Our radio astronomy laboratory develops the positioning of telescope subreflectors. We need a six-legged positioning platform (a hexapod, or Stewart platform) on its own floor stand, to carry a test subreflector and correct its focus and sag.

1. Volume: two units a year.
2. Payload: 100 kg, with its centre of mass 80 mm above the mounting face. Its adapter has four holes for M8 screws on a 535 × 240 mm rectangle. It also has a hole and a slot for 6 mm dowels at (267.5, −104) and (−267.5, 136) mm from the rectangle's centre.
3. Travel from the home position, one axis at a time: 90 mm up, 50 mm down, 50 mm to every side, and 5° each way about all three axes.
4. Speed: 20 mm/s in straight moves.
5. Readback: a 0.01 mm movement must be visible, and errors in the drive train must show. We also want a second, contact-free measurement of the platform's pose from the fixed side.
6. After a power failure or an emergency stop, the load stays where it is.
7. Where powered parts close on each other, 25 mm must remain for a finger (ISO 13854).
8. Floor space: 1.5 × 1.2 m, cables included. The floor is concrete and may be drilled.
9. The mounting face is no higher than 1.55 m at home, so that technicians can reach it standing.
10. Mass without payload: 220 kg at most.
11. Surroundings: a dry indoor laboratory with a 230 V supply. Our control cabinet stands alongside. All cables to it must unplug at the machine, and plugs of different kinds must not fit each other's sockets.
12. Service: any one leg can be exchanged while the other five stay in place. An overhead hoist is available.

---

**1. What the legs must carry**

I allow 12 kg for each leg with its joints and 25 kg for the upper frame. With half the legs' weight, the legs hold up 100 + 25 + 36 = 161 kg. They lean 30.5° at home, so each carries 161 × 9.81 / (6 × 0.862) = 305 N. Toward the limits of the joints the load is shared unevenly. I estimate up to 700 N in one leg, still to be tested.

**2. Six legs, not stacked slides**

A stack of slides and tilting tables is easier to control, but every stage carries those above it. Play of 0.01 mm over a 200 mm bottom slide becomes 0.03 mm at 600 mm above it, three times the movement we must see. A stack also fills the centre, where the contact-free measurement needs its line of sight.

The lower joints lie on a 929 mm circle and the upper ones on 422 mm, 540 mm apart in height. Each leg is 627 mm between joint centres. The lean gives every leg a sideways share of about half its force.

Going 90 mm up lengthens the legs by 79 mm, and 50 mm down shortens them by 43 mm. The stroke is 98 mm out and 52 mm in.

**3. Motor beside the barrel**

A motor in line with the screw would add about its own 164 mm to the leg and put the mounting face at 1,556 mm. The base could drop by the few millimetres too many, but the payload would still stand 184 mm higher above it. So the motor is folded back beside the barrel, with 6 mm between them, and a belt joins the two in a closed housing.

**4. Screw, belt and brake**

- A trapezoidal screw could hold the load by friction. At 30 % efficiency it would give only 2.54 N m × 2π × 0.3 / 5 mm = 960 N, and its nut has play.
- A preloaded 16 × 5 ball screw at 85 % gives 2.7 kN from a 1.27 N m motor through 18:36 teeth.
- 700 N needs 0.33 N m at the motor.
- The drive's current limit caps the peak at 3.5 kN, and I size the leg for that.
- A ball screw runs backward, so the motor has a 1.3 N m brake. Holding 700 N takes at most 0.28 N m there.
- 20 mm/s at the rod is 480 rpm.

An angular-contact pair, 12 × 32 × 10, takes the thrust. Two acetal shoes in broached keyways keep the nut carrier from turning. The rod is chromed C45 tube, nominally 25 mm outside. Its weakest section, the thread's run-out at 19.8/17 mm, sees 3,500 / 81 = 43 MPa.

**5. Joints that swing without play along the leg**

Each leg has a universal joint at both ends and a swivel below the upper one, because the rod can't turn. A 50 mm shift turns a pivot by about 5°. From home, the pivots allow 18° or more each way.

The yokes are flat C45 cheeks on a block, so the cross can be fitted between them and no deep yoke has to be milled from solid. Dowels line up the bores and take the leg's force. In the fixed yoke, shims preload two angular-contact bearings. In the leg's yoke, two needle cups fit a narrower space; at 6.4 kN static each, they have 12.8 / 3.5 = 3.7 times the peak. Between their covers the cross can float 0.2 mm each way across the leg, which alters the distance between joint centres by less than 0.001 mm. The case-hardened cross is most stressed where its 15 mm shoulder meets the cube: 1,750 N × 19 mm / 331 mm³ = 100 MPa.

**6. Two measurements**

A magnetostrictive sensor on each barrel follows the rod itself, in 2 µm steps. At home, any 0.01 mm straight move changes at least one leg by more than 4 µm. The sensors face away from the other leg of the lower pair. At their upper ends the next leg on that side is about 280 mm away, against 263 mm on the other, and lower down the difference grows. The same cap and bracket, turned half round, serve both hands of leg. The link passes the cap with 1 mm of room all round, so it takes no torque. At home the slider sits 123 mm below the sensor's end cap, so the 98 mm outward stroke leaves 25 mm for a finger. Set 12 mm higher, it would leave only 13 mm. Fully in, 28 mm remains at the lower end.

Between the legs, a laser projector and a camera look up at a matt target plate under the upper frame.

**7. One shaft carries base and optics**

Floor legs welded directly under the base frame would make one large weldment, and the optics would need a bridge of their own. Instead, a 50 × 6 mm steel tube spans two posts. The base frame hangs from it in two clamp blocks, and the measuring box sits on its middle.

Counting 295 kg, more than the shaft carries, each block pulls with 1.45 kN. At the dowel hole that gives 1,450 N × 139 mm / 5,570 mm³ = 36 MPa. One end pin lies in a slot, so the welded posts may stand 3 mm off.

Both frames are 25 × 40 × 2.5 mm S235 tube, which keeps the mass down.

**8. Cables**

Motor, sensor and switch leads end at three panels on the base frame. Camera, projector and inclinometer leads end at a shelf on the near post. Size, keying or the number of pins separates every kind. The cabinet's earth wires go to a locking single-pole socket on each panel, because from a bolted stud they couldn't be unplugged.

**Making, at two units a year**

- Frames and stand: sawn tube and laser-cut plate, welded. Joint, hanger, payload and post pads are machined after welding, since welding pulls them out of plane.
- Yokes, crosses, housings, caps and box: milled from bar or plate, mostly in two set-ups. No part justifies a mould or casting pattern.
- Rods, covers, rings and bushes: turned.
- Barrel: stock cylinder profile, bored true at both ends and broached.
- Bought: motors, ball screws, bearings, belts, pulleys, sensors, switches, optics, clamp sleeves and connectors.

**Assembly and service**

1. Clamp the saddle on the shaft, add the clamp blocks and pin them, and bolt the shaft between the posts.
2. Bolt the base frame under the blocks, then tighten the sleeve nuts.
3. Build each leg on the bench: screw and bearings, carrier and rod, barrel and cap, then motor and belt. Tension the belt by sliding the motor, and close the housing.
4. Add sensor, swivel and joints.
5. Fit the optics and hang the upper frame level on the hoist. Slide each leg in sideways, bolt both ends, then drive its dowels through the pads.
6. Plug in the cables and calibrate.

A leg comes out the same way. Its seat dowels have a thread to pull them by.

**Check against the brief**

1. Two a year: met; no part needs a mould or casting pattern.
2. Payload: met by estimate, 2.7 kN rated against about 700 N. The interface is met. Bearing life, frame stiffness and the cheeks' M4 screws and dowels at the drive's peak are to be tested.
3. Travel: met singly; vertical reach between the limit switches is 109 mm up and 59 mm down. Going 50 mm sideways changes a leg by 27 mm at most, and turning 5° by 16 mm, both within the stroke. Combined moves can ask more than the joints allow, and the controller refuses them.
4. Speed: met; in a straight move no rod moves faster than the platform, and the rods reach 20 mm/s at 480 of the motors' 3,000 rpm.
5. Readback: missed for the shaft's twist, described below. Otherwise resolution is met, with 4 µm at a leg against 2 µm steps, and drive-train errors show, because each sensor follows its rod after belt and screw. Accuracy of both measurements is to be tested after calibration.
6. Holding: missed if a belt breaks; otherwise met by calculation, to be tested. The brake acts through the belt, so a broken belt releases that leg. Each screw therefore needs a spring-applied brake of its own, which also closes when stroke sensor and motor disagree. Its torque, and the length and mass it adds to the leg, have to be worked out.
7. Finger gap: missed at the joints, which pinch. Between front cap and rod end 25 mm remains, and as much between the sensor's slider and its end cap. Nobody may reach in while the drives are on. For the joints, a guard round the legs, closed up to the moving upper frame by a bellows so that no hand gets in from above, must cut the drives' torque when opened; its mass and its fit within the floor space have to be worked out.
8. Floor space: met as drawn, 1.33 × about 1.08 m over the cables; still open with the guard.
9. Height: met, 1,372 mm as drawn; legs made longer by the screw brakes may raise it by up to 178 mm.
10. Mass: still open, to be weighed with the screw brakes, the guard and the shaft's gauge or brace. The estimate as drawn is close to the limit: 72 legs + 25 upper frame + 110 base and stand + 8 optics = 215 kg.
11. Plugs: met, the cabinet's earth wires included. Two legs' plugs of the same kind can still be swapped, so each plug and socket needs a label with its leg's number. Supply: met, the motors are 230 V types, and lifting takes 6 × 700 N × 0.02 m/s = 84 W.
12. Leg exchange: met, with the platform on the hoist. A payload that covers the upper joints' bolts must come off first.

One more weak spot is the shaft's twist. With 125 kg moved 50 mm sideways, each end takes 31 N m over 139 mm and turns 0.00013 rad, which moves the mounting face 0.09 mm. The optics turn with the shaft, so neither they nor the stroke sensors see this, though 0.01 mm must be visible. A gauge between a post and the base frame must report the twist, or a brace there must stop it.

**Open points**

The model that follows doesn't contain these changes yet:

- Holding without the belt: holds up release.
- Finger safety at the joints: holds up release.
- Gauge or brace against the shaft's twist: holds up release.
- Leg numbers on plugs and sockets.

Only 5 kg are left for all of them under the mass limit.

design.py (build123d, millimetres) builds the pieces and their assembly, and ends with product, the parts list, where each made piece names the folder of its shop programs. Its other words: bodies: what moves as one, the first standing still; joins: how the copies of a body hold; joints: a tree, each at 0 in the pose drawn; stops: copies that meet at the end of a range; loops: pins that close a linkage; couples: gears, screws, belts and cables; cables: drawn only; order: each copy with the way it comes from, and how far; show: about six seconds of the product at work; carries: the load of its use; yearly: how many are made in a year; spec: the ratings, loads, sizes and flows of such a product; drives: what moves each axis; tools: tool points with their payload. Part 1 of 4:

FILE: design.py
"""Six-leg subreflector positioner: a Stewart platform on six belt-driven electric cylinders."""

import math
from collections import defaultdict

from build123d import *


def sin(degrees):
    return math.sin(math.radians(degrees))


def cos(degrees):
    return math.cos(math.radians(degrees))


def tan(degrees):
    return math.tan(math.radians(degrees))


# ---------------------------------------------------------------- skeleton
FOOT_R, FOOT_HALF = 457, 82  # lower joints: from the centre, and to each side of a pair's middle
HEAD_R, HEAD_HALF = 205, 51  # upper joints, likewise
FOOT_Z = 700  # lower joints above the floor
LEG_L = 627  # joint centre to joint centre, as drawn
STROKE_IN, STROKE_OUT = 52, 98  # from there; fully in, 25 stays free for a finger between cap and rod end
LOWER_SWING, UPPER_SWING, SPIN = 25, (32, 30), 20  # each way, in any combination; the controller keeps the joints within these
FOOT_BEARINGS, HEAD_BEARINGS = (90, 210, 330), (30, 150, 270)  # where the pairs lie in plan
LEG_RUN = math.hypot(FOOT_R * cos(60) + FOOT_HALF * sin(60) - HEAD_R, FOOT_R * sin(60) - FOOT_HALF * cos(60) - HEAD_HALF)
HEAD_Z = FOOT_Z + math.sqrt(LEG_L**2 - LEG_RUN**2)

# ---------------------------------------------------------------- shop standards
PITCH = {2.5: 0.45, 3: 0.5, 4: 0.7, 5: 0.8, 6: 1, 8: 1.25, 10: 1.5}  # ISO coarse threads
TAP_DRILL = {2.5: 2.05, 3: 2.5, 4: 3.3, 5: 4.2, 6: 5, 8: 6.8, 10: 8.5}
CLEAR = {2.5: 2.9, 3: 3.4, 4: 4.5, 5: 5.5, 6: 6.6, 8: 9}
COUNTERBORE = {3: 6, 4: 7.5, 5: 9.5, 6: 11}
COUNTERSINK = 2.24  # ISO 10642 head, in diameters
LEAD_IN = 0.5  # chamfer of seats and spigots
PILOT_PLAY = 0.04  # off the diameter of a spigot
NIP = 0.03  # by which a clamp stands proud before its screws are tightened
FINE = 1.5  # pitch of the rod's threads

# ---------------------------------------------------------------- universal joints
CHEEK_T = 9
CHEEK_SHORT = 0.3  # a cheek ends this far short of its block, so that the yoke stands on the block
CHEEK_EDGE = 0.8
CHEEK_RELIEF = 3.5  # bevel of the free inner edges, by which the cheeks swing past each other
CHEEK_SCREW, CHEEK_SCREW_SINK, CHEEK_TAP = 4, 4.2, 7
# Two dowels in each cheek take the leg's force and line up the bores of a yoke: their holes are reamed right through the block.
SEAT_H = 56  # joint centre to the pad
SEAT_GAP = 26  # joint centre to the inside of a fixed cheek
SEAT_R = 22
SEAT_LEAN = 25  # of the sloping edge and the block's face
SEAT_THROAT = 32  # joint centre to the block's face
SEAT_CHEEK_SCREWS = [(1, -46), (-23, -36.5), (-22, -50.5), (-42, -50.5)]  # y and z from the joint centre
SEAT_CHEEK_DOWELS, SEAT_CHEEK_DOWEL = [(-12.5, -50.5), (-31, -42.5)], (5, 16, CHEEK_T)  # diameter, length, depth in the cheek
SEAT_BOLT, SEAT_BOLT_TAP = 8, 14
SEAT_BOLTS = [(x, y) for y in (9, -22) for x in (-11, 11)]
SEAT_DOWEL, SEAT_DOWEL_DEPTH = 6, 10  # driven through the pad from behind
SEAT_DOWELS = [(0, 9), (0, -22)]
FORK_GAP = 20  # joint centre to the inside of a leg cheek
FORK_R = 18
FOOT_FORK = (34, 53, (38.5, 47.5), 8)  # from the joint centre: block's face, block's end, rows of screws, screws to each side
HEAD_FORK = (38, 64, (44, 58), 12)
FORK_DOWEL_X, FORK_CHEEK_DOWEL = 14, (4, 10, 4.5)  # between the rows of screws, blind in the cheek
FORK_BOLT, FORK_BOLT_TAP = 5, 12
FORK_BOLTS = [(x, y) for x in (-8, 8) for y in (-6.5, 6.5)]
FORK_PILOT_D, FORK_PILOT_H = 12, 2
SEAT_BEARING = (12, 28, 8)  # 7001 angular contact: bore, outside, width
CUP_BORE, CUP_OD, CUP_L = 12, 16, 10  # HK1210 needle cup, open at both ends, 6.4 kN static
CUP_SEAT = CUP_OD - 0.02  # N6
CUP_WALL, CUP_NEEDLE, CUP_N = 0.5, 1.5, 22
SEAT_COVER = (3, 35, 3, 8)  # thickness, screw circle, screw and its length
FORK_COVER = (2.5, 29, 2.5, 6)
COVER_SCREWS = 6
COVER_RIM = 2  # width of the ring that presses on the outer race
SHIM_T, SEAT_SHIM = 0.3, 20  # graded in steps of 0.01: one reading of a depth gauge gives the shim that preloads a pair by 0.01
CROSS_CUBE, CROSS_SHOULDER_D, CROSS_BLEND, TRUNNION_D = 22, 15, 1, 12
TRUNNION_SHORT = 0.5  # a trunnion ends this far inside its bearing
TRUNNION_PLAY = 0.2  # between a needle trunnion's greased end and the cover that guides it
SWIVEL_BORE, SWIVEL_SEAT = 22, SEAT_BEARING[1] - 0.02  # between the swivel's two 7001 bearings, and their press seats
BEARING_NUT = (21, 17, 5.4)  # self-locking M12 x 1: outside, bearing face, height

# ---------------------------------------------------------------- belt drive (z along the leg from the lower joint, +y toward the motor)
HOUSING_Z = FOOT_FORK[1]
HOUSING_W, HOUSING_Y0, HOUSING_Y1, HOUSING_CORNER = 72, -59, 97, 2
HOUSING_H, HOUSING_FLOOR = 35, 6
POCKET_R, POCKET_MOTOR_R = 32, 20  # room round the two pulleys
POCKET_END_W, POCKET_END_Y, POCKET_CORNER = 42, -53, 9  # lightening
HOUSING_SCREW, HOUSING_SCREW_SINK = 5, 2.5
HOUSING_SCREWS = [(side * 30, y) for y in (-52, 48, 78) for side in (-1, 1)]
HOUSING_DOWEL, HOUSING_DOWEL_L, HOUSING_DOWEL_DEPTH = 4, 12, 7  # shut in between two blind holes
HOUSING_DOWELS = [(-30, -36), (30, -36)]
PLATE_Z, PLATE_T = HOUSING_Z + HOUSING_H, 10
PLATE_TOP = PLATE_Z + PLATE_T
NAME_PLATE = (46, 24, 1)
BELT_PITCH, BELT_W, BELT_TEETH = 5, 15, 53  # HTD 265-5M-15
BELT_BACK, BELT_LAND, BELT_TOOTH = 1.17, 0.57, [(0.58, 1.94), (1.07, 1.61), (1.44, 0.97), (1.8, 0)]
SCREW_TEETH, MOTOR_TEETH = 36, 18
MOTOR_Y = 63.37  # the centre distance that this belt gives
BELT_TRAVEL = 1  # the motor slides this far each way in its slots
BELT_Z = 77
PULLEY_FACE, PULLEY_FLANGE, PULLEY_HUB_D, PULLEY_HUB_L = 17, 1.5, 26, 7
PULLEY_Z0, PULLEY_Z1 = BELT_Z - PULLEY_FACE / 2 - PULLEY_FLANGE, BELT_Z + PULLEY_FACE / 2 + PULLEY_FLANGE + PULLEY_HUB_L
PULLEY_SCREW, PULLEY_TAP, PULLEY_WASHER = 5, 9, (22, 3.5)  # an end screw and washer draw each pulley against its shoulder
PULLEY_WAY, SPACER_D = 30, 18  # the hub's room in the plate, and the spacer between hub and locknut
MOTOR_KEY, SCREW_KEY = (5, 20, 3), (3, 14, 1.8)  # DIN 6885 A: width, length, depth in the shaft

# ---------------------------------------------------------------- servo motor: 60 mm flange, 50 pilot, tapped holes on 70, shaft 14 x 30
MOTOR_FLANGE, MOTOR_FLANGE_T, MOTOR_PILOT_D, MOTOR_PILOT_H = 60, 8, 50, 3
MOTOR_CIRCLE, MOTOR_BOLT = 70, 5
MOTOR_BOLT_SINK, MOTOR_WASHER = 6.5, (5.3, 10, 1)  # the screws come from the belt's side
MOTOR_SHAFT_D, MOTOR_SHAFT_L, MOTOR_SHOULDER_D = 14, 30, 17
MOTOR_BODY, MOTOR_CORNER, MOTOR_FLUTE_R = 56, 10, 7
MOTOR_NECK, MOTOR_L, MOTOR_HEAD_Y = 124, 164, 60  # the connector head: its underside, top and overhang
MOTOR_BOLTS = [(MOTOR_CIRCLE / 2 * cos(a), MOTOR_CIRCLE / 2 * sin(a)) for a in (45, 135, 225, 315)]
MOTOR_SLOT, MOTOR_SLOT_AT, MOTOR_SIDE_SCREW = (28, 3), (-10, 103), (-13.5, 156)  # in each flank: y and z
MOTOR_COVER_T, SEAM = 2, 0.5
ROTOR_D, ROTOR_Z0, ROTOR_Z1 = 28, 22, 82
RATING_PLATE, RATING_PLATE_AT = (35, 24, 0.6), (9, 144)
SOCKET_X, SOCKET_Y = 13.5, 44.5
POWER_THREAD, SIGNAL_THREAD, SWITCH_THREAD = 20, 12, 8  # all with 1 mm pitch
SOCKET_COLLAR, SOCKET_L = 3, 9
POWER_PLUG_L, SIGNAL_PLUG_L, ELBOW = 88, 44, (22, 30)

# ---------------------------------------------------------------- electric cylinder
BARREL, BARREL_CORNER, BARREL_BORE, BARREL_L = 54, 3, 40, 324  # stock cylinder profile for ISO 15552 size 40, with a drawn round bore
REGISTER_D, REGISTER_OVER = 41, 1  # bored in both ends for block, cap and rod bush, and this much deeper than they reach
SLOT_AT, SLOT_MOUTH, SLOT_W, SLOT_LIP, SLOT_DEPTH = 13, 3.6, 5, 1.5, 4.5  # switch grooves
KEYWAY_W, KEYWAY_R = 8.2, 23.2  # broached for the shoes
TIE_SCREW, TIE_SCREW_SINK, TIE_TAP = 6, 6.5, 14
TIES = [(x, y) for x in (-19, 19) for y in (-19, 19)]  # 38 square, as on ISO 15552 size 40
BLOCK_H, BLOCK_SPIGOT, BLOCK_LIP, BLOCK_THROAT = 30, 4, 3, 26
BLOCK_PILOT_D, BLOCK_PILOT_H = 40, 3  # centres the block in the belt plate
BARREL_Z = PLATE_TOP + BLOCK_H
THRUST_BEARING = (12, 32, 10)  # 7201 angular contact pair
SCREW_Z = BARREL_Z + BLOCK_SPIGOT - BLOCK_LIP  # the screw's shoulder
THRUST_Z = SCREW_Z - 2 * THRUST_BEARING[2]
RING_THREAD, RING_BORE, RING_L, RING_NOSE = 34, 27, 14, (31.5, 6)  # the clamp ring screws up to the bearings, whatever their width
RING_TAP, RING_SLOT = 11, (4, 2)  # depth of its thread in the block; slots for a peg spanner
SCREW_D, SCREW_LEAD, SCREW_L = 16, 5, 250  # ball screw
SCREW_JOURNAL_L, SCREW_DRIVE_D, SCREW_TIP_D, SCREW_TIP_L = 33, 10, 8, 11
SCREW_END_Z = PULLEY_Z0 + 1
NUT_D, NUT_L, NUT_THREAD, NUT_NOSE = 32, 30, 26, 12
BUMPER_BORE, BUMPER_D, BUMPER_T = 26, 38, 10
NUT_Z = BARREL_Z + BLOCK_SPIGOT + BUMPER_T + STROKE_IN
CARRIER_Z, CARRIER_D, CARRIER_L = NUT_Z + NUT_L, 39, 60
CARRIER_TAP, CARRIER_ROD_TAP = 14, 18
ROD_THREAD, ROD_THREAD_L, ROD_END_THREAD, ROD_END_TAP = 22, 16, 20, 16
CARRIER_LOCK, CARRIER_LOCK_L, CARRIER_LOCKS = 4, 6, {NUT_THREAD: 7, ROD_THREAD: CARRIER_L - 10}  # a set screw on each thread
SHOE_W, SHOE_L, SHOE_FLOOR, SHOE_H, SHOE_PRESS = 8, 40, 17, 6, 0.1  # the barrel shuts the shoes in
MAGNET_D, MAGNET_T, MAGNET_SEAT, MAGNET_FLOOR = 8, 3, 8.1, 16
MAGNET_TURN = 118  # from +x, so that each magnet runs under a switch's groove
TIP_D, TIP_T = 16.6, 8  # support on the screw's tip
CIRCLIP_T, CIRCLIP_GROOVE = 0.8, 7.6  # DIN 471 8 x 0.8
ROD_Z, ROD_D, ROD_BORE = CARRIER_Z + CARRIER_L, 25, 17
RELIEF_W, RELIEF_DEPTH = 3, 1.1  # run-out of the fine threads
ROD_TOP = LEG_L - 84
ROD_LOCK, ROD_LOCK_L, ROD_LOCKS = 3, 6, [(-11.2, 0), (11.2, 0)]  # set screws that jam the rod end on the rod's face; a pin spanner takes their holes
COLLAR_D, COLLAR_L, STUB_L, SWIVEL_THREAD_L = 38, 19, 14, 8
CAP_Z, CAP_T, CAP_SPIGOT = BARREL_Z + BARREL_L, 12, 8
EAR_W, EAR_X, EAR_BLEND, EAR_CORNER = 24, 83, 10, 5
BUSH_Z = ROD_Z + STROKE_OUT + BUMPER_T
BUSH_D, BUSH_BODY_D, BUSH_COLLAR_L, BUSH_PRESS = 32, 35, 10, 0.04  # H7/s6 in the cap
CAP_SWELL = 0.03  # the pressed bush widens the cap's spigot by this
BUSH_COLLAR_PLAY = 0.08
WIPER_T, WIPER_LIP, WIPER_GRIP, WIPER_PRESS = 5, 2, 0.25, 0.08
BREATHER, BREATHER_L, BREATHER_Z = 5, 6, 32  # in the barrel's inner face; the screw is greased through its hole
BUSH_L = CAP_Z + CAP_T - WIPER_T - BUSH_Z
BRACKET_Z, BRACKET_T, BRACKET_R, BRACKET_TIP_R = ROD_TOP + 3, 14, 24, 11
SLIT_W, SLIT_X = 3, 38
PINCH_SCREW, PINCH_X, PINCH_SEAT, PINCH_TAP = 4, 25, 9, 12

# ---------------------------------------------------------------- stroke sensor and limit switches (+x toward the sensor)
SENSOR_Z0, SENSOR_Z1, SENSOR_W, SENSOR_H = 193, 444, 30, 20
SENSOR_RIB, SENSOR_RAIL_W, SENSOR_RAIL_H, SENSOR_END = 2.5, 16, 7, 12
SENSOR_HEAD_W, SENSOR_HEAD_H, SENSOR_HEAD_L, SENSOR_BASE_L = 34, 40, 33, 7
SENSOR_FLANGE, SENSOR_SCREW_Y = 3, 11
SENSOR_BORE, SENSOR_SPIGOT = 14, 8  # room of the waveguide, closed by head and end cap
SLIDER_Z, SLIDER_L, SLIDER_W, SLIDER_H = 292, 34, 24, 14  # fully out, 25 stays free for a finger below the sensor's end cap
CLAMP_Y, CLAMP_SCREW, CLAMP_TAP = 21.5, 4, 7.5
CLAMP_L, CLAMP_W, CLAMP_H, CLIP_L, CLIP_T = 28, 12, 8, 14, 2
CLAMP_ZS = {1: (250, 366), -1: (208, 393)}  # on right-handed and left-handed legs
LINK_X, LINK_D, LINK_THREAD = 72, 8, 5
LINK_WAY = 10  # the rod passes the cap's ear without touching it: the shoes take the screw's torque
SLIDER_TOP, LINK_FOOT_L, LINK_IN = SLIDER_Z + 16, 16, 8
LINK_Z = SLIDER_TOP + LINK_FOOT_L - LINK_IN
LINK_RELIEF_D, LINK_RELIEF_W = 3.8, 2
LINK_TAP, STUD_L, STUD_IN, STUD_FREE, LINK_NUT_H = 12, 50, 10, 8, 4.7  # the stud is a piece of its own
LINK_L = BRACKET_Z - LINK_NUT_H - STUD_FREE - LINK_Z
SWITCH_L, SWITCH_H = 28, 4
SWITCH_EARLY, SWITCH_REACH = 2, 15  # set this far inside the bumpers by sliding; a switch senses the magnet this far ahead

# ---------------------------------------------------------------- welded frames
TUBE_W, TUBE_H, TUBE_WALL, TUBE_R = 25, 40, 2.5, 3
PAD_T, PAD_CORNER = 18, 3
BASE_TOP = FOOT_Z - SEAT_H - PAD_T
BASE_SHORT, BASE_LONG = 530, 398  # centre to the outer faces of the short and long sides
BEARER_R, HUB_R, HUB_WALL = 417.5, 75, 4
FOOT_PAD = (256, 412, 524)  # width, inner and outer edge
CROSS_BEAMS = (315, 395)  # along the shaft
PANEL_W, PANEL_H, PANEL_T, PANEL_R = 250, 90, 5, 410  # connector panel
PANEL_POWER = [(x, -68) for x in (-90, -55, 55, 90)]
PANEL_SIGNAL = [(x, -36) for x in (-108, 108)]
PANEL_SWITCH = [(x, -36) for x in (-36, -12, 12, 36)]
PANEL_EARTH = (0, -72)
TOP, TOP_Z = 560, HEAD_Z + SEAT_H + PAD_T  # upper frame: side and underside
HEAD_PAD = (190, 150, 262)
HEAD_BEARERS = (162.5, 244.5)
HEAD_TIE_R = 152.5
TARGET_X0, TARGET_X1, TARGET_W, TARGET_T, TARGET_SPACER = -166, 100, 260, 5, 20
TARGET_SCREW, TARGET_SCREWS = 5, [(-100, 0), (100, 0), (0, 120)]
PAYLOAD_PAD_L, PAYLOAD_BOLT, PAYLOAD_TAP, PAYLOAD_Y = 50, 8, 11, 120  # four pads that the subreflector is bolted to
PAYLOAD_DOWEL, PAYLOAD_DOWEL_L, PAYLOAD_DOWEL_DEPTH, PAYLOAD_DOWEL_Y = 6, 16, 10, 16  # in two opposite pads, for a hole and a slot; it fits one way round only
RIVET_HOLE, RIVET_BODY, RIVET_HEAD, RIVET_HEAD_T, RIVET_L, RIVET_THREAD_L = 7, 6.9, 10, 1, 12, 5.5  # M5 blind rivet nuts in the tubes
EARTH_STUD, EARTH_NUT, TERMINAL_T, TERMINAL_L, TERMINAL_D = 6, (10, 5.2), 0.8, 21.5, 4.9
EARTH_SOCKET, EARTH_SHANK = (12, 20, 6, 15), 20  # outside, length, contact bore and its depth; M6 shank
TILT_SENSOR, TILT_SENSOR_X, TIE_XS = (56, 25, 14), -142, (-160, -124)

# ---------------------------------------------------------------- cross shaft and stand (+x along the shaft, toward the near post)
SHAFT_BEARING, SHAFT_Z = 300, 690
SHAFT_D, SHAFT_WALL, SHAFT_HALF = 50, 6, 498
HANGER_X0, HANGER_L, HANGER_R, HANGER_HALF, HANGER_FOOT, HANGER_BLEND, HANGER_EDGE = 317, 88, 40, 63, 11, 6, 1
HANGER_DROP = SHAFT_Z - BASE_TOP - PAD_T
HANGER_BOLT, HANGER_BOLTS = 8, [(x, y) for x in (14, 44, 74) for y in (-54, 54)]
HANGER_WASHER, HANGER_SPRING = (8.4, 16, 1.6), (8.1, 14.8, 2)  # ISO 7089 and DIN 127: bore, outside, thickness
HANGER_PIN, HANGER_PIN_L, HANGER_PIN_X = 12, 80, 26  # up through foot and shaft into the crown; the pad shuts it in
HANGER_BORE, TAPER_L, TAPER = 60, 36, 1 / 12  # seat of the H311 adapter sleeve
SLEEVE_THREAD, SLEEVE_NOSE, SLEEVE_MOUTH = 55, 13, 55
SLEEVE_L, SLEEVE_DRAW = 45, 4  # H311; its thread runs on this far inside the hanger, so that the nut can draw it up
LOCKNUT_D, LOCKNUT_T = 75, 11  # sizes of KM11
POST_X, POST_W, POST_WALL, POST_R, POST_CAP_T, POST_CAP_EDGE = 525, 110, 3, 5, 8, 3
NEAR_POST = (240, -30, 840)  # depth, middle, top
FAR_POST = (150, 30, 760)
STAY, STAY_Z, STAY_LEAN = 50, 400, 35  # the far post's diagonal: tube, where it meets the post, from upright
RAIL_H, RAIL_L, ANCHOR_D = 50, 1000, 14  # floor rails
ANCHOR_Y = (RAIL_L - POST_W) / 2
POST_PAD, POST_PAD_T = 124, 10
FLANGE_D, FLANGE_T, FLANGE_HUB_D, FLANGE_HUB_L = 122, 12, 70, 32
FLANGE_BOLT, FLANGE_CIRCLE, FLANGE_BOLTS = 8, 102, 4
SHAFT_PIN, SHAFT_PIN_X, SHAFT_FLOAT = 10, 482, 3  # the far pin lies in a slot, so the welded posts may stand this much nearer or wider
SHELF_W, SHELF_D, SHELF_Z = 220, 60, 480  # connector shelf on the near post's outer wall
SHELF_SOCKETS, SHELF_EARTH = [(35, y) for y in range(-90, 51, 35)], (35, 88)
RAIL_PLUG_T, RAIL_PLUG_L = 5, 17

# ---------------------------------------------------------------- measuring unit (turned to face the target plate's edge)
BOX_BEARING, BOX, BOX_WALL, BOX_Z0, BOX_Z1, BOX_SIDE_Z = 330, 204, 8, 628, 810, 720
BOX_POCKET_W, BOX_POCKET_H, BOX_POCKET_R, BOX_POCKET_DEPTH, BOX_POCKET_Z = 32, 54, 6, 4, 775
BOX_POCKET_PITCH, BOX_SIDE_PITCH = 50, 46
BOX_EDGE = 4  # round of the upright corners
BOX_SCREW, BOX_TAP, BOX_SCREW_XS, BOX_CORNER_Z = 3, 8, (-70, 0, 70), 796
BOX_CORNER_SINK = 4.5  # the corner screws' heads lie below the round
DECK_Z, DECK_T = 728, 8
SADDLE_W, SADDLE_L, SADDLE_TOP, SADDLE_BORE = 84, 50, DECK_Z - SHAFT_Z, SHAFT_D + 0.1
SADDLE_EARS, SADDLE_WAIST, SADDLE_BLEND = (44, -27, -46), -10, 12  # ears: width, top, bottom
SADDLE_BOLT, SADDLE_TAP, SADDLE_PINCH = 6, 14, [(x, -38) for x in (-13, 13)]
SADDLE_BOLTS = [(x, y) for x in (-15, 15) for y in (-34, 34)]
PROJECTOR_W, PROJECTOR_D, PROJECTOR_H, PROJECTOR_FOOT, PROJECTOR_DISC = 160, 110, 56, 5, 130
PROJECTOR_SCREW, PROJECTOR_SCREWS = 5, [(x, y) for x in (-65, 65) for y in (-66, 66)]
LEVER_Y, LEVER_Z, LEVER_THREAD, LEVER_STUD = -46, 770, 5, 25  # the lever's stud steadies the projector from the side
CAMERA_AT, CAMERA_W, CAMERA_D, CAMERA_FRONT, CAMERA_BACK = (-15, -190, 648), 62, 50, 62, 45
CAMERA_SCREW, CAMERA_SCREW_ZS, CAMERA_SCREW_Y = 4, (-30, -52), -6
CAMERA_DOWEL, CAMERA_DOWEL_L, CAMERA_DOWELS = 3, 10, [(-14, -27), (2, -57)]  # in the camera's side; they keep its aim
ARM_SLOT_L = 4  # the arm takes one dowel in a hole, and the other in a slot that points at it
CAMERA_MOUNTS = [(x, z) for x in (-10, 10) for z in (-11, -44)]  # spare M3 holes
LENS_D, LENS_L, LENS_THREAD = 50, 84, 25.4  # C-mount
ARM_T, ARM_W, ARM_BEND_R, ARM_WEB_Y, ARM_LEG, ARM_FOOT = 5, 20, 8, 22, 40, 48  # camera arm
ARM_Z, ARM_TAB_W, ARM_TAB_H = -33, 24, 38  # its middle below the lens seat; the tab on the camera's side
WRAP, WRAPS = (12, 15, 22), [((185, 32, 731), (1, -0.1, -0.2)), ((389, -21, 770), (1, -0.5, 0.45))]  # tape round the projector's cables
MOUNT, MOUNT_T, LEAD_BUNDLE, CABLE_BUNDLE = 19, 1, 6, 11  # cable mounts: base, and the loops for two switch leads or two cables
ARM_SCREW, ARM_SCREW_AT, ARM_TURN = 5, (20, 38), 60

UP = (Align.CENTER, Align.CENTER, Align.MIN)
DOWN = (Align.CENTER, Align.CENTER, Align.MAX)


# ================================================================ features
def on(points, z):
    return Locations(*[(x, y, z) for x, y in points])


def facing(origin, normal):
    return Plane(origin, z_dir=normal).location


def blind_hole(d, depth):
    Cylinder(d / 2, depth, align=DOWN, mode=Mode.SUBTRACT)


def drill_depth(size, depth):
    return depth + 3 * PITCH[size]


def tapped_hole(size, depth):
    blind_hole(size, depth)
    blind_hole(TAP_DRILL[size], drill_depth(size, depth))


def counterbored_hole(size, sink, depth):
    blind_hole(COUNTERBORE[size], sink)
    blind_hole(CLEAR[size], depth)


def countersunk_hole(size, depth):
    Cone(0, COUNTERSINK * size / 2, COUNTERSINK * size / 2, align=DOWN, mode=Mode.SUBTRACT)
    blind_hole(CLEAR[size], depth)


def seat(d, depth):
    """A bore with its lead-in."""
    Cone(d / 2, d / 2 + LEAD_IN, LEAD_IN, align=DOWN, mode=Mode.SUBTRACT)
    blind_hole(d, depth)


def section(points):
    """Half of a turned piece, as (radius, z) points."""
    with BuildSketch(Plane.XZ) as sketch:
        Polygon(*points, align=None)
    return sketch.sketch


def rounded(width, height, radius, centre=(0, 0)):
    with BuildSketch() as sketch:
        with Locations(centre):
            RectangleRounded(width, height, radius)
    return sketch.sketch


def circle_of(diameter, count, start=0):
    return [(diameter / 2 * cos(start + 360 / count * k), diameter / 2 * sin(start + 360 / count * k)) for k in range(count)]


def ring_profile(bore, outside, length, edge=LEAD_IN):
    r0, r1 = bore / 2, outside / 2
    return [(r0, edge), (r0 + edge, 0), (r1 - edge, 0), (r1, edge), (r1, length - edge), (r1 - edge, length), (r0 + edge, length), (r0, length - edge)]


def turned(points):
    with BuildPart() as piece:
        revolve(section(points), Axis.Z)
    return piece.part


# ================================================================ universal joints
def slant(across, along):
    """(y, z) in a fixed yoke, whose pad lies at -z and whose leg leans toward +y."""
    return -across * cos(SEAT_LEAN) - along * sin(SEAT_LEAN), across * sin(SEAT_LEAN) - along * cos(SEAT_LEAN)


SEAT_TOE = (-(SEAT_R + SEAT_H * sin(SEAT_LEAN)) / cos(SEAT_LEAN), -SEAT_H)
SEAT_WEDGE = [(SEAT_R, -SEAT_H), (SEAT_R, -(SEAT_THROAT + SEAT_R * sin(SEAT_LEAN)) / cos(SEAT_LEAN)), slant(SEAT_R, SEAT_THROAT), SEAT_TOE]


def make_seat_block():
    with BuildPart() as block:
        with BuildSketch(Plane.YZ):
            Polygon(*SEAT_WEDGE, align=None)
        extrude(amount=SEAT_GAP, both=True)
        with Locations(*[facing((side * SEAT_GAP, *at), (side, 0, 0)) for at in SEAT_CHEEK_SCREWS for side in (-1, 1)]):
            tapped_hole(CHEEK_SCREW, CHEEK_TAP)
        with Locations(*[facing((SEAT_GAP, *at), (1, 0, 0)) for at in SEAT_CHEEK_DOWELS]):
            blind_hole(SEAT_CHEEK_DOWEL[0], 2 * SEAT_GAP)
        with Locations(*[facing((x, y, -SEAT_H), (0, 0, -1)) for x, y in SEAT_BOLTS if y < 0]):
            tapped_hole(SEAT_BOLT, SEAT_BOLT_TAP)
        with on([(x, y) for x, y in SEAT_BOLTS if y > 0], 0):  # the thin end is tapped through
            blind_hole(SEAT_BOLT, SEAT_H)
        with Locations(*[facing((x, y, -SEAT_H), (0, 0, -1)) for x, y in SEAT_DOWELS]):
            blind_hole(SEAT_DOWEL, SEAT_DOWEL_DEPTH)
    return block.part


def handed(points, hand):
    return [(hand * y, z) for y, z in points]


def seat_cheek_outline(hand):
    sole = CHEEK_SHORT - SEAT_H
    corners = handed([(SEAT_R, 0), (SEAT_R, sole), (SEAT_TOE[0] + CHEEK_SHORT * tan(SEAT_LEAN), sole), slant(SEAT_R, 0)], hand)
    with BuildSketch() as sketch:
        with BuildLine():
            Polyline(*corners)
            ThreePointArc(corners[-1], (0, SEAT_R), corners[0])
        make_face()
    return sketch.sketch


def fork_cheek_outline(fork):
    with BuildSketch() as sketch:
        with BuildLine():
            Polyline((FORK_R, 0), (FORK_R, CHEEK_SHORT - fork[1]), (-FORK_R, CHEEK_SHORT - fork[1]), (-FORK_R, 0))
            ThreePointArc((-FORK_R, 0), (0, FORK_R), (FORK_R, 0))
        make_face()
    return sketch.sketch


def fork_cheek_screws(fork):
    return [(x, -row) for row in fork[2] for x in (-fork[3], fork[3])]


def fork_cheek_dowels(fork):
    return [(x, -sum(fork[2]) / 2) for x in (-FORK_DOWEL_X, FORK_DOWEL_X)]


def relief_outline(outline, throat, lean):
    """The bevel follows a cheek's outline, and runs out sideways before the block's face, which lies at throat from the bore."""
    with BuildSketch() as sketch:
        add(outline)
        with Locations(Rot(0, 0, -lean) * Pos(0, CHEEK_RELIEF - throat)):
            Rectangle(2 * SEAT_H, SEAT_H, align=(Align.CENTER, Align.MAX))
        fillet([v for v in sketch.vertices() if throat - CHEEK_RELIEF < math.hypot(v.X, v.Y) < SEAT_H], 2)
    return sketch.sketch


def cover_tap(cover):
    return cover[3] - cover[0] + 1


def cheek(outline, relief, bore, cover, screws, dowels, dowel):
    """The outer face is z = 0; the dowels' holes begin on the inner face."""
    with BuildPart() as piece:
        extrude(relief, amount=CHEEK_T, dir=(0, 0, -1))
        chamfer(piece.edges().group_by(Axis.Z)[0], CHEEK_RELIEF)
        extrude(outline, amount=CHEEK_T, dir=(0, 0, -1), mode=Mode.INTERSECT)
        chamfer(piece.edges().group_by(Axis.Z)[-1], CHEEK_EDGE)
        seat(bore, CHEEK_T)
        with on(circle_of(cover[1], COVER_SCREWS), 0):
            tapped_hole(cover[2], cover_tap(cover))
        with on(screws, 0):
            counterbored_hole(CHEEK_SCREW, CHEEK_SCREW_SINK, CHEEK_T)
        with Locations(*[facing((x, y, -CHEEK_T), (0, 0, -1)) for x, y in dowels]):
            blind_hole(dowel[0], dowel[2])
    return piece.part


def seat_cheek_sizes(hand):
    outline = seat_cheek_outline(hand)
    return outline, relief_outline(outline, SEAT_THROAT, hand * SEAT_LEAN), SEAT_BEARING[1], SEAT_COVER, handed(SEAT_CHEEK_SCREWS, hand), handed(SEAT_CHEEK_DOWELS, hand), SEAT_CHEEK_DOWEL


def fork_cheek_sizes(fork):
    outline = fork_cheek_outline(fork)
    return outline, relief_outline(outline, fork[0], 0), CUP_SEAT, FORK_COVER, fork_cheek_screws(fork), fork_cheek_dowels(fork), FORK_CHEEK_DOWEL


def make_seat_cheek(hand):
    return cheek(*seat_cheek_sizes(hand))


def make_fork_cheek(fork):
    return cheek(*fork_cheek_sizes(fork))


def cover_rim(radius, cover):
    edge = 0.3
    return [(radius, 0), (radius, cover[0] - edge), (radius - edge, cover[0]), (0, cover[0])]


def seat_cover_profile():
    spigot, recess, depth, edge = (SEAT_BEARING[1] - PILOT_PLAY) / 2, SEAT_BEARING[1] / 2 - COVER_RIM, CHEEK_T - SEAT_BEARING[2] - SHIM_T, 0.3
    return [(0, 0), (recess, 0), (recess, -depth), (spigot - edge, -depth), (spigot, edge - depth), (spigot, 0), *cover_rim(SEAT_R, SEAT_COVER)]


def bearing_cover(profile, cover):
    with BuildPart() as piece:
        revolve(section(profile), Axis.Z)
        with on(circle_of(cover[1], COVER_SCREWS), cover[0]):
            countersunk_hole(cover[2], cover[0])
    return piece.part


def make_seat_cover():
    """Its rim preloads the cross's ball bearings through a shim."""
    return bearing_cover(seat_cover_profile(), SEAT_COVER)


def make_fork_cover():
    """It closes the needle cup, which is pressed in flush, and takes the trunnion's end thrust."""
    return bearing_cover([(0, 0), *cover_rim(FORK_R, FORK_COVER)], FORK_COVER)


CUP_MOUTH = FORK_GAP + CHEEK_T - CUP_L
CROSS_ARMS = {"X": (SEAT_GAP, SEAT_GAP + SEAT_BEARING[2] - TRUNNION_SHORT), "Y": (CUP_MOUTH - TRUNNION_SHORT, FORK_GAP + CHEEK_T - TRUNNION_PLAY)}  # shoulder, end


def make_cross():
    """The needles run on the y trunnions, which are ground to take up their play."""
    with BuildPart() as cross:
        Box(CROSS_CUBE, CROSS_CUBE, CROSS_CUBE)
        for turn, (shoulder, end) in zip(((0, 90, 0), (90, 0, 0)), CROSS_ARMS.values()):
            Cylinder(CROSS_SHOULDER_D / 2, 2 * shoulder, rotation=turn)
            Cylinder(TRUNNION_D / 2, 2 * end, rotation=turn)
        fillet([e for e in cross.edges().filter_by(GeomType.CIRCLE) if e.arc_center.length < CROSS_CUBE / 2 + 0.01], CROSS_BLEND)
        rounds = cross.edges().filter_by(GeomType.CIRCLE)
        chamfer([rounds.sort_by(axis)[k] for axis in (Axis.X, Axis.Y) for k in (0, -1)], LEAD_IN)
    return cross.part


def fork_places(points, sides=(-1, 1)):
    """Where a cheek's holes meet the sides of its block."""
    return [facing((x, side * FORK_GAP, -row), (0, side, 0)) for x, row in points for side in sides]


def make_foot_block():
    with BuildPart() as block:
        with Locations((0, 0, FOOT_FORK[0])):
            Box(2 * FORK_R, 2 * FORK_GAP, FOOT_FORK[1] - FOOT_FORK[0], align=UP)
        with Locations((0, 0, FOOT_FORK[1])):
            Cylinder((FORK_PILOT_D - PILOT_PLAY) / 2, FORK_PILOT_H, align=UP)
        chamfer(block.edges().group_by(Axis.Z)[-1], LEAD_IN)
        with on(FORK_BOLTS, FOOT_FORK[1]):
            tapped_hole(FORK_BOLT, FORK_BOLT_TAP)
        with Locations(*fork_places(fork_cheek_screws(FOOT_FORK))):
            tapped_hole(CHEEK_SCREW, CHEEK_TAP)
        with Locations(*fork_places(fork_cheek_dowels(FOOT_FORK), (1,))):
            blind_hole(FORK_CHEEK_DOWEL[0], 2 * FORK_GAP)
    return block.part


def make_swivel_block():
    with BuildPart() as block:
        with Locations((0, 0, HEAD_FORK[0])):
            Box(2 * FORK_R, 2 * FORK_GAP, HEAD_FORK[1] - HEAD_FORK[0], align=UP)
        Hole(SWIVEL_BORE / 2)
        with Locations(Pos(0, 0, HEAD_FORK[1]), facing((0, 0, HEAD_FORK[0]), (0, 0, -1))):
            seat(SWIVEL_SEAT, SEAT_BEARING[2])
        with Locations(*fork_places(fork_cheek_screws(HEAD_FORK))):
            tapped_hole(CHEEK_SCREW, CHEEK_TAP)
        with Locations(*fork_places(fork_cheek_dowels(HEAD_FORK), (1,))):
            blind_hole(FORK_CHEEK_DOWEL[0], 2 * FORK_GAP)
    return block.part


# ================================================================ belt drive
def housing_outline():
    return rounded(HOUSING_W, HOUSING_Y1 - HOUSING_Y0, HOUSING_CORNER, (0, (HOUSING_Y0 + HOUSING_Y1) / 2))


def two_circles(r0, r1, distance):
    """The taut line round a circle at the origin and another one along +y."""
    lean = math.degrees(math.asin((r0 - r1) / distance))
    (x0, y0), (x1, y1) = (r0 * cos(lean), r0 * sin(lean)), (r1 * cos(lean), distance + r1 * sin(lean))
    with BuildSketch() as sketch:
        with BuildLine():
            Line((x0, y0), (x1, y1))
            ThreePointArc((x1, y1), (0, distance + r1), (-x1, y1))
            Line((-x1, y1), (-x0, y0))
            ThreePointArc((-x0, y0), (0, -r0), (x0, y0))
        make_face()
    return sketch.sketch


def housing_pocket():
    with BuildSketch() as sketch:
        add(two_circles(POCKET_R, POCKET_MOTOR_R, MOTOR_Y))
        add(rounded(POCKET_END_W, -POCKET_END_Y, POCKET_CORNER, (0, POCKET_END_Y / 2)))
        fillet([v for v in sketch.vertices() if -POCKET_R < v.Y < -POCKET_CORNER], POCKET_CORNER)
    return sketch.sketch


def make_belt_housing():
    with BuildPart() as housing:
        extrude(housing_outline(), amount=HOUSING_H)
        extrude(Pos(0, 0, HOUSING_FLOOR) * housing_pocket(), amount=HOUSING_H, dir=(0, 0, 1), mode=Mode.SUBTRACT)
        with on(FORK_BOLTS, HOUSING_FLOOR):
            countersunk_hole(FORK_BOLT, HOUSING_FLOOR)
        with on(HOUSING_DOWELS, HOUSING_H):
            blind_hole(HOUSING_DOWEL, HOUSING_DOWEL_DEPTH)
        with Locations(facing((0, 0, 0), (0, 0, -1))):
            seat(FORK_PILOT_D, FORK_PILOT_H + 0.5)
        with Locations(*[facing((x, y, 0), (0, 0, -1)) for x, y in HOUSING_SCREWS]):
            counterbored_hole(HOUSING_SCREW, HOUSING_SCREW_SINK, HOUSING_H)
    return housing.part


def motor_slot(width, centre=(0, 0)):
    with BuildSketch() as sketch:
        with Locations((centre[0], MOTOR_Y + centre[1])):
            SlotCenterToCenter(2 * BELT_TRAVEL, width, rotation=90)
    return sketch.sketch


MOTOR_SLOT_W, WASHER_SLOT_W = MOTOR_PILOT_D + 0.2, MOTOR_WASHER[1] + 0.5


def make_belt_plate():
    with BuildPart() as lid:
        extrude(housing_outline(), amount=PLATE_T)
        Hole(PULLEY_WAY / 2)
        with Locations((0, 0, PLATE_T)):
            seat(BLOCK_PILOT_D, BLOCK_PILOT_H + 0.5)
        extrude(motor_slot(MOTOR_SLOT_W), amount=PLATE_T, mode=Mode.SUBTRACT)
        for bolt in MOTOR_BOLTS:
            extrude(motor_slot(CLEAR[MOTOR_BOLT], bolt), amount=PLATE_T, mode=Mode.SUBTRACT)
            extrude(motor_slot(WASHER_SLOT_W, bolt), amount=MOTOR_BOLT_SINK, mode=Mode.SUBTRACT)
        with Locations(*[facing((x, y, 0), (0, 0, -1)) for x, y in TIES]):
            counterbored_hole(TIE_SCREW, TIE_SCREW_SINK, PLATE_T)
        with on(HOUSING_SCREWS, PLATE_T):
            blind_hole(HOUSING_SCREW, PLATE_T)
        with Locations(*[facing((x, y, 0), (0, 0, -1)) for x, y in HOUSING_DOWELS]):
            blind_hole(HOUSING_DOWEL, HOUSING_DOWEL_DEPTH)
    return lid.part


def name_plate_outline():
    return rounded(*NAME_PLATE[:2], 2)


def make_name_plate():
    return plate(name_plate_outline(), NAME_PLATE[2])


def pitch_radius(teeth):
    return teeth * BELT_PITCH / (2 * math.pi)


def belt_point(run, height):
    """The point that lies run along the belt, from where it leaves the screw's pulley, and height outside its pitch line."""
    r0, r1 = pitch_radius(SCREW_TEETH), pitch_radius(MOTOR_TEETH)
    lean = math.asin((r0 - r1) / MOTOR_Y)
    straight, wrap = MOTOR_Y * math.cos(lean), r1 * (math.pi - 2 * lean)
    if run < straight:
        y, r, angle, along = 0, r0, lean, run
    elif run < straight + wrap:
        y, r, angle, along = MOTOR_Y, r1, lean + (run - straight) / r1, 0
    elif run < 2 * straight + wrap:
        y, r, angle, along = MOTOR_Y, r1, math.pi - lean, run - straight - wrap
    else:
        y, r, angle, along = 0, r0, math.pi - lean + (run - 2 * straight - wrap) / r0, 0
    return (r + height) * math.cos(angle) - along * math.sin(angle), y + (r + height) * math.sin(angle) + along * math.cos(angle)


def make_belt():
    tooth = [(-u, depth) for u, depth in BELT_TOOTH[::-1]] + BELT_TOOTH
    with BuildPart() as belt:
        with BuildSketch():
            add(two_circles(pitch_radius(SCREW_TEETH) + BELT_BACK, pitch_radius(MOTOR_TEETH) + BELT_BACK, MOTOR_Y))
            Polygon(*[belt_point((k + 0.5) * BELT_PITCH + u, -BELT_LAND - depth) for k in range(BELT_TEETH) for u, depth in tooth], align=None, mode=Mode.SUBTRACT)
        extrude(amount=BELT_W / 2, both=True)
    return belt.part


def key_top(shaft, key):
    return shaft / 2 - key[2] + key[0]


def pulley(teeth, bore, key, flange_r, phase):
    """HTD 5M: the belt's middle is z = 0, the hub lies above, the keyway toward +x."""
    tip = pitch_radius(teeth) - BELT_LAND
    with BuildSketch() as groove:
        SlotCenterToCenter(1.3, 3.1)
    with BuildPart() as piece:
        with BuildSketch():
            Circle(tip)
            with PolarLocations(tip, teeth, phase):
                add(groove.sketch, mode=Mode.SUBTRACT)
        extrude(amount=PULLEY_FACE / 2, both=True)
        with Locations((0, 0, PULLEY_FACE / 2), (0, 0, -PULLEY_FACE / 2 - PULLEY_FLANGE)):
            Cylinder(flange_r, PULLEY_FLANGE, align=UP)
        with Locations((0, 0, PULLEY_Z1 - BELT_Z)):
            Cylinder(PULLEY_HUB_D / 2, PULLEY_HUB_L, align=DOWN)
            seat(bore, PULLEY_Z1 - PULLEY_Z0)
        Box(key_top(bore, key) + 0.2, key[0], 4 * PULLEY_FACE, align=(Align.MIN, Align.CENTER, Align.CENTER), mode=Mode.SUBTRACT)
    return piece.part


def make_screw_pulley():
    return pulley(SCREW_TEETH, SCREW_DRIVE_D, SCREW_KEY, pitch_radius(SCREW_TEETH) - 3, 0)


def make_motor_pulley():
    return pulley(MOTOR_TEETH, MOTOR_SHAFT_D, MOTOR_KEY, pitch_radius(MOTOR_TEETH) + 2, 0)


SPACER_L = THRUST_Z - BEARING_NUT[2] - PULLEY_Z1
PULLEY_SPACER = ring_profile(THRUST_BEARING[0] + 0.1, SPACER_D, SPACER_L)


def make_pulley_spacer():
    return turned(PULLEY_SPACER)


def make_pulley_washer():
    outside, thickness = PULLEY_WASHER
    with BuildPart() as washer:
        Cylinder(outside / 2, thickness, align=DOWN)
        countersunk_hole(PULLEY_SCREW, thickness)
    return washer.part


def make_key(key):
    with BuildPart() as piece:
        with BuildSketch(Plane.YZ):
            SlotOverall(key[1], key[0], rotation=90)
        extrude(amount=key[0])
    return piece.part


# ================================================================ servo motor (flange face at z = 0, connector head toward +y)
MOTOR_KEY_Z, MOTOR_SHOULDER_Z = -MOTOR_SHAFT_L + 3 + MOTOR_KEY[1] / 2, PULLEY_Z1 - PLATE_TOP


def make_motor():
    half = MOTOR_BODY / 2
    with BuildPart() as motor:
        extrude(rounded(MOTOR_FLANGE, MOTOR_FLANGE, 3), amount=MOTOR_FLANGE_T)
        Cylinder(MOTOR_PILOT_D / 2, MOTOR_PILOT_H, align=DOWN)
        with BuildSketch(Plane.XY.offset(MOTOR_FLANGE_T)) as body:
            Rectangle(MOTOR_BODY, MOTOR_BODY)
            chamfer(body.vertices(), MOTOR_CORNER)
            with Locations(*MOTOR_BOLTS):
                Circle(MOTOR_FLUTE_R, mode=Mode.SUBTRACT)
        extrude(amount=MOTOR_NECK - MOTOR_FLANGE_T)
        with BuildSketch(Plane.XY.offset(MOTOR_NECK)) as head:
            with Locations((0, -half)):
                Rectangle(MOTOR_BODY, MOTOR_HEAD_Y + half, align=(Align.CENTER, Align.MIN))
            chamfer(head.vertices().group_by(Axis.Y)[0], MOTOR_CORNER)
        extrude(amount=MOTOR_L - MOTOR_NECK)
        chamfer(motor.edges().group_by(Axis.Z)[-1], 1)
        with on(MOTOR_BOLTS, MOTOR_FLANGE_T):
            blind_hole(MOTOR_BOLT, MOTOR_FLANGE_T)
        with BuildSketch(Plane.XY.offset(MOTOR_NECK)):  # seam of body and head
            add(body.sketch_local)
            offset(body.sketch_local, amount=-SEAM, kind=Kind.INTERSECTION, mode=Mode.SUBTRACT)
        extrude(amount=-SEAM, mode=Mode.SUBTRACT)
        with BuildSketch(Plane.XZ.offset(MOTOR_COVER_T - MOTOR_HEAD_Y)):  # seam of the terminal cover
            with Locations((0, (MOTOR_NECK + MOTOR_L) / 2)):
                Rectangle(MOTOR_BODY, MOTOR_L - MOTOR_NECK)
                Rectangle(MOTOR_BODY - 2 * SEAM, MOTOR_L - MOTOR_NECK - 2 * SEAM, mode=Mode.SUBTRACT)
        extrude(amount=SEAM, mode=Mode.SUBTRACT)
        with BuildSketch(Plane.YZ.offset(half), Plane.YZ.offset(-half)):
            with Locations(MOTOR_SLOT_AT):
                SlotOverall(*MOTOR_SLOT, rotation=90)
        extrude(amount=1.5, both=True, mode=Mode.SUBTRACT)
        with Locations(*[facing((side * half, *MOTOR_SIDE_SCREW), (side, 0, 0)) for side in (-1, 1)], (0, 0, MOTOR_L)):
            blind_hole(4, 1)  # sunk screws of the head
        with Locations(*[facing((x, MOTOR_HEAD_Y, z), (0, 1, 0)) for x in (4 - half, half - 4) for z in (MOTOR_NECK + 4, MOTOR_L - 5)]):
            blind_hole(4, 1)  # sunk screws of the terminal cover
        with on([(-SOCKET_X, SOCKET_Y), (SOCKET_X, SOCKET_Y)], MOTOR_NECK):
            Box(25, 25, SOCKET_COLLAR, align=DOWN)
            Cylinder(POWER_THREAD / 2, SOCKET_COLLAR + SOCKET_L, align=DOWN)
        with Locations((0, 0, MOTOR_NECK)):
            blind_hole(MOTOR_SHOULDER_D + 0.1, MOTOR_NECK + MOTOR_PILOT_H)
        with Locations((0, 0, ROTOR_Z1 + 0.1)):
            blind_hole(ROTOR_D + 1, ROTOR_Z1 - ROTOR_Z0 + 0.2)
    return motor.part


def make_motor_rotor():
    with BuildPart() as rotor:
        with Locations((0, 0, -MOTOR_SHAFT_L)):
            Cylinder(MOTOR_SHAFT_D / 2, MOTOR_SHAFT_L, align=UP)
        chamfer(rotor.edges().group_by(Axis.Z)[0], LEAD_IN)
        with Locations((0, 0, MOTOR_SHOULDER_Z)):
            Cylinder(MOTOR_SHOULDER_D / 2, MOTOR_NECK - 1 - MOTOR_SHOULDER_Z, align=UP)
        with Locations(facing((0, 0, -MOTOR_SHAFT_L), (0, 0, -1))):
            blind_hole(PULLEY_SCREW, PULLEY_TAP)
        with Locations((0, 0, ROTOR_Z0)):
            Cylinder(ROTOR_D / 2, ROTOR_Z1 - ROTOR_Z0, align=UP)
        with Locations((MOTOR_SHAFT_D / 2 - MOTOR_KEY[2], 0, MOTOR_KEY_Z)):
            add(make_key(MOTOR_KEY), mode=Mode.SUBTRACT)
    return rotor.part


def make_rating_plate():
    width, height, thickness = RATING_PLATE
    with BuildPart() as plate:
        extrude(rounded(width, height, 1), amount=thickness)
        with on([(3 - width / 2, 0), (width / 2 - 3, 0)], thickness):
            Cylinder(1.5, 0.6, align=UP)  # drive rivets
    return plate.part


# ================================================================ electric cylinder
def barrel_outline():
    return rounded(BARREL, BARREL, BARREL_CORNER)


def barrel_section():
    with BuildSketch() as groove:
        Rectangle(SLOT_DEPTH, SLOT_MOUTH, align=(Align.MAX, Align.CENTER))
        with Locations((-SLOT_LIP, 0)):
            Rectangle(SLOT_DEPTH - SLOT_LIP, SLOT_W, align=(Align.MAX, Align.CENTER))
    with BuildSketch() as sketch:
        add(barrel_outline())
        Circle(BARREL_BORE / 2, mode=Mode.SUBTRACT)
        with PolarLocations(BARREL / 2, 4):
            with Locations((0, -SLOT_AT), (0, SLOT_AT)):
                add(groove.sketch, mode=Mode.SUBTRACT)
    return sketch.sketch


CLAMP_HOLES = [(hand * BARREL / 2, y, z - BARREL_Z) for hand, heights in CLAMP_ZS.items() for z in heights for y in (-CLAMP_Y, CLAMP_Y)]
BREATHER_PLACE = facing((0, -BARREL / 2, BREATHER_Z), (0, -1, 0))


def register(end, outward, depth):
    """Profile of a bored seat, from its lead-in to its run-out."""
    r, run_out = REGISTER_D / 2, (REGISTER_D - BARREL_BORE) / 2 + 0.2
    return [(radius, end - outward * down) for radius, down in ((r + LEAD_IN, 0), (r, LEAD_IN), (r, depth), (r - run_out, depth + run_out))]


REGISTERS = {"-Z": register(0, -1, BLOCK_SPIGOT + REGISTER_OVER), "+Z": register(BARREL_L, 1, CAP_Z - BUSH_Z + REGISTER_OVER)}


def make_barrel():
    with BuildPart() as barrel:
        extrude(barrel_section(), amount=BARREL_L)
        for profile in REGISTERS.values():
            revolve(section([(0, profile[0][1]), *profile, (0, profile[-1][1])]), Axis.Z, mode=Mode.SUBTRACT)
        Box(2 * KEYWAY_R, KEYWAY_W, BARREL_L, align=UP, mode=Mode.SUBTRACT)
        with Locations(*[facing((x, y, z), (0, 0, way)) for x, y in TIES for z, way in ((0, -1), (BARREL_L, 1))]):
            tapped_hole(TIE_SCREW, TIE_TAP)
        with Locations(*[facing(at, (at[0], 0, 0)) for at in CLAMP_HOLES]):
            tapped_hole(CLAMP_SCREW, CLAMP_TAP)
        with Locations(BREATHER_PLACE):
            blind_hole(BREATHER, BARREL / 2)
    return barrel.part


SPIGOT_D = REGISTER_D - PILOT_PLAY
CAP_SPIGOT_D = SPIGOT_D - CAP_SWELL
RING_CORE_L = THRUST_Z - PLATE_TOP + BLOCK_PILOT_H

def make_rear_block():
    with BuildPart() as block:
        extrude(barrel_outline(), amount=BLOCK_H)
        Cylinder(SPIGOT_D / 2, BLOCK_H + BLOCK_SPIGOT, align=UP)
        chamfer(block.edges().group_by(Axis.Z)[-1], LEAD_IN)
        Cylinder((BLOCK_PILOT_D - PILOT_PLAY) / 2, BLOCK_PILOT_H, align=DOWN)
        chamfer(block.edges().group_by(Axis.Z)[0], LEAD_IN)
        Hole(BLOCK_THROAT / 2)
        with Locations(facing((0, 0, -BLOCK_PILOT_H), (0, 0, -1))):
            blind_hole(THRUST_BEARING[1], SCREW_Z - PLATE_TOP + BLOCK_PILOT_H)
            blind_hole(RING_THREAD - FINE, RING_CORE_L)
            blind_hole(RING_THREAD, RING_TAP)
        with on(TIES, BLOCK_H):
            blind_hole(CLEAR[TIE_SCREW], BLOCK_H)
    return block.part


RING_THREAD_L = RING_L - RING_NOSE[1]
CLAMP_RING = [(RING_BORE / 2, 0), (RING_THREAD / 2 - RELIEF_DEPTH, 0), (RING_THREAD / 2, RELIEF_DEPTH), (RING_THREAD / 2, RING_THREAD_L - RELIEF_DEPTH), (RING_NOSE[0] / 2, RING_THREAD_L), (RING_NOSE[0] / 2, RING_L), (RING_BORE / 2, RING_L)]


def make_clamp_ring():
    with BuildPart() as ring:
        revolve(section(CLAMP_RING), Axis.Z)
        for turn in (0, 90):
            Box(2 * RING_THREAD, *RING_SLOT, rotation=(0, 0, turn), align=UP, mode=Mode.SUBTRACT)
    return ring.part


SCREW_KEY_Z = PULLEY_Z1 - 1 - SCREW_KEY[1] / 2


def make_ball_screw():
    """The shoulder is z = 0; the ball track is drawn at its major diameter"""
    with BuildPart() as screw:
        Cylinder(SCREW_D / 2, SCREW_L, align=UP)
        Cylinder(THRUST_BEARING[0] / 2, SCREW_JOURNAL_L, align=DOWN)
        Cylinder(SCREW_DRIVE_D / 2, SCREW_Z - SCREW_END_Z, align=DOWN)
        Cylinder(SCREW_TIP_D / 2, SCREW_L + SCREW_TIP_L, align=UP)
        ends = screw.edges().filter_by(GeomType.CIRCLE).sort_by(Axis.Z)
        chamfer([ends[0], ends[-1]], LEAD_IN)
        with BuildSketch(Plane.XY.offset(SCREW_L + TIP_T)):
            Circle(SCREW_TIP_D)
            Circle(CIRCLIP_GROOVE / 2, mode=Mode.SUBTRACT)
        extrude(amount=CIRCLIP_T + 0.1, mode=Mode.SUBTRACT)
        with Locations((SCREW_DRIVE_D / 2 - SCREW_KEY[2], 0, SCREW_KEY_Z - SCREW_Z)):
            add(make_key(SCREW_KEY), mode=Mode.SUBTRACT)
        with Locations(facing((0, 0, SCREW_END_Z - SCREW_Z), (0, 0, -1))):
            blind_hole(PULLEY_SCREW, PULLEY_TAP)
    return screw.part


def make_ball_nut():
    with BuildPart() as nut:
        Cylinder(NUT_D / 2, NUT_L, align=UP)
        Cylinder(NUT_THREAD / 2, NUT_L + NUT_NOSE, align=UP)
        chamfer(nut.edges().group_by(Axis.Z)[-1], 1)
        Hole(SCREW_D / 2 + 0.2)
    return nut.part


CARRIER_BORE_L = CARRIER_TAP + 3 * FINE


def shoe_outline(oversize=0):
    with BuildSketch() as sketch:
        SlotOverall(SHOE_L + oversize, SHOE_W + oversize)
    return sketch.sketch


SHOE_PLACES = [Plane((side * SHOE_FLOOR, 0, CARRIER_L / 2), x_dir=(0, 0, 1), z_dir=(side, 0, 0)).location for side in (-1, 1)]
MAGNET_PLACES = [Rot(0, 0, side * MAGNET_TURN) * facing((MAGNET_FLOOR, 0, CARRIER_L / 2), (1, 0, 0)) for side in (-1, 1)]


def make_carrier():
    with BuildPart() as carrier:
        Cylinder(CARRIER_D / 2, CARRIER_L, align=UP)
        chamfer(carrier.edges().filter_by(GeomType.CIRCLE), LEAD_IN)
        Hole((ROD_THREAD - FINE) / 2)
        with Locations((0, 0, CARRIER_L)):
            blind_hole(ROD_THREAD, CARRIER_ROD_TAP)
        with Locations(facing((0, 0, 0), (0, 0, -1))):
            blind_hole(NUT_THREAD, CARRIER_TAP)
            blind_hole(NUT_THREAD - FINE, CARRIER_BORE_L)
        for place in SHOE_PLACES:
            extrude(place * shoe_outline(), amount=SHOE_H, mode=Mode.SUBTRACT)
        with Locations(*MAGNET_PLACES):
            Cylinder(MAGNET_SEAT / 2, 2 * MAGNET_T, align=UP, mode=Mode.SUBTRACT)
        with Locations(*[facing((0, CARRIER_D / 2, z), (0, 1, 0)) for z in CARRIER_LOCKS.values()]):
            blind_hole(CARRIER_LOCK, CARRIER_D / 2)
    return carrier.part


def make_shoe():
    with BuildPart() as shoe:
        extrude(shoe_outline(SHOE_PRESS), amount=SHOE_H)
        chamfer(shoe.edges().group_by(Axis.Z)[-1], LEAD_IN)
    return shoe.part


TIP_SUPPORT = ring_profile(SCREW_TIP_D, TIP_D, TIP_T)


def make_tip_support():
    return turned(TIP_SUPPORT)


def fine_stub(thread, length):
    """Outside of a threaded stub below z = 0, from its tip to the floor of its run-out."""
    r = thread / 2
    return [(r - RELIEF_DEPTH, -length), (r, RELIEF_DEPTH - length), (r, -RELIEF_W), (r - RELIEF_DEPTH, -RELIEF_W), (r - RELIEF_DEPTH, 0)]


ROD_L, ROD_RUN_D = ROD_TOP - ROD_Z, ROD_D - 0.1  # leaves 0.04 of play after the chrome and the bush's press fit
ROD_END_BORE_L = ROD_END_TAP + 3 * FINE


def make_piston_rod():
    r = ROD_RUN_D / 2
    with BuildPart() as rod:
        revolve(section([(ROD_BORE / 2, -ROD_THREAD_L), *fine_stub(ROD_THREAD, ROD_THREAD_L), (r, 0), (r, ROD_L - LEAD_IN), (r - LEAD_IN, ROD_L), (ROD_BORE / 2, ROD_L)]), Axis.Z)
        with Locations((0, 0, ROD_L)):
            blind_hole(ROD_END_THREAD, ROD_END_TAP)
            blind_hole(ROD_END_THREAD - FINE, ROD_END_BORE_L)
    return rod.part


SWIVEL_Z0, SWIVEL_Z1 = LEG_L - HEAD_FORK[1] - ROD_TOP, LEG_L - HEAD_FORK[0] - ROD_TOP  # the swivel block, from the rod's top
SWIVEL_END = SWIVEL_Z1 + SWIVEL_THREAD_L
COLLAR_R = (COLLAR_D - PILOT_PLAY) / 2
ROD_END_PIN = [(COLLAR_R, COLLAR_L - LEAD_IN), (COLLAR_R - LEAD_IN, COLLAR_L), (CROSS_SHOULDER_D / 2, COLLAR_L), (CROSS_SHOULDER_D / 2, SWIVEL_Z0), (TRUNNION_D / 2, SWIVEL_Z0), (TRUNNION_D / 2, SWIVEL_END - 0.8), (TRUNNION_D / 2 - 0.8, SWIVEL_END)]


def make_rod_end():
    with BuildPart() as end:
        revolve(section([(0, -STUB_L), *fine_stub(ROD_END_THREAD, STUB_L), (COLLAR_R - LEAD_IN, 0), (COLLAR_R, LEAD_IN), *ROD_END_PIN, (0, SWIVEL_END)]), Axis.Z)
        with on(ROD_LOCKS, COLLAR_L):
            blind_hole(CLEAR[ROD_LOCK], COLLAR_L - ROD_LOCK_L)
            blind_hole(ROD_LOCK, COLLAR_L)
    return end.part
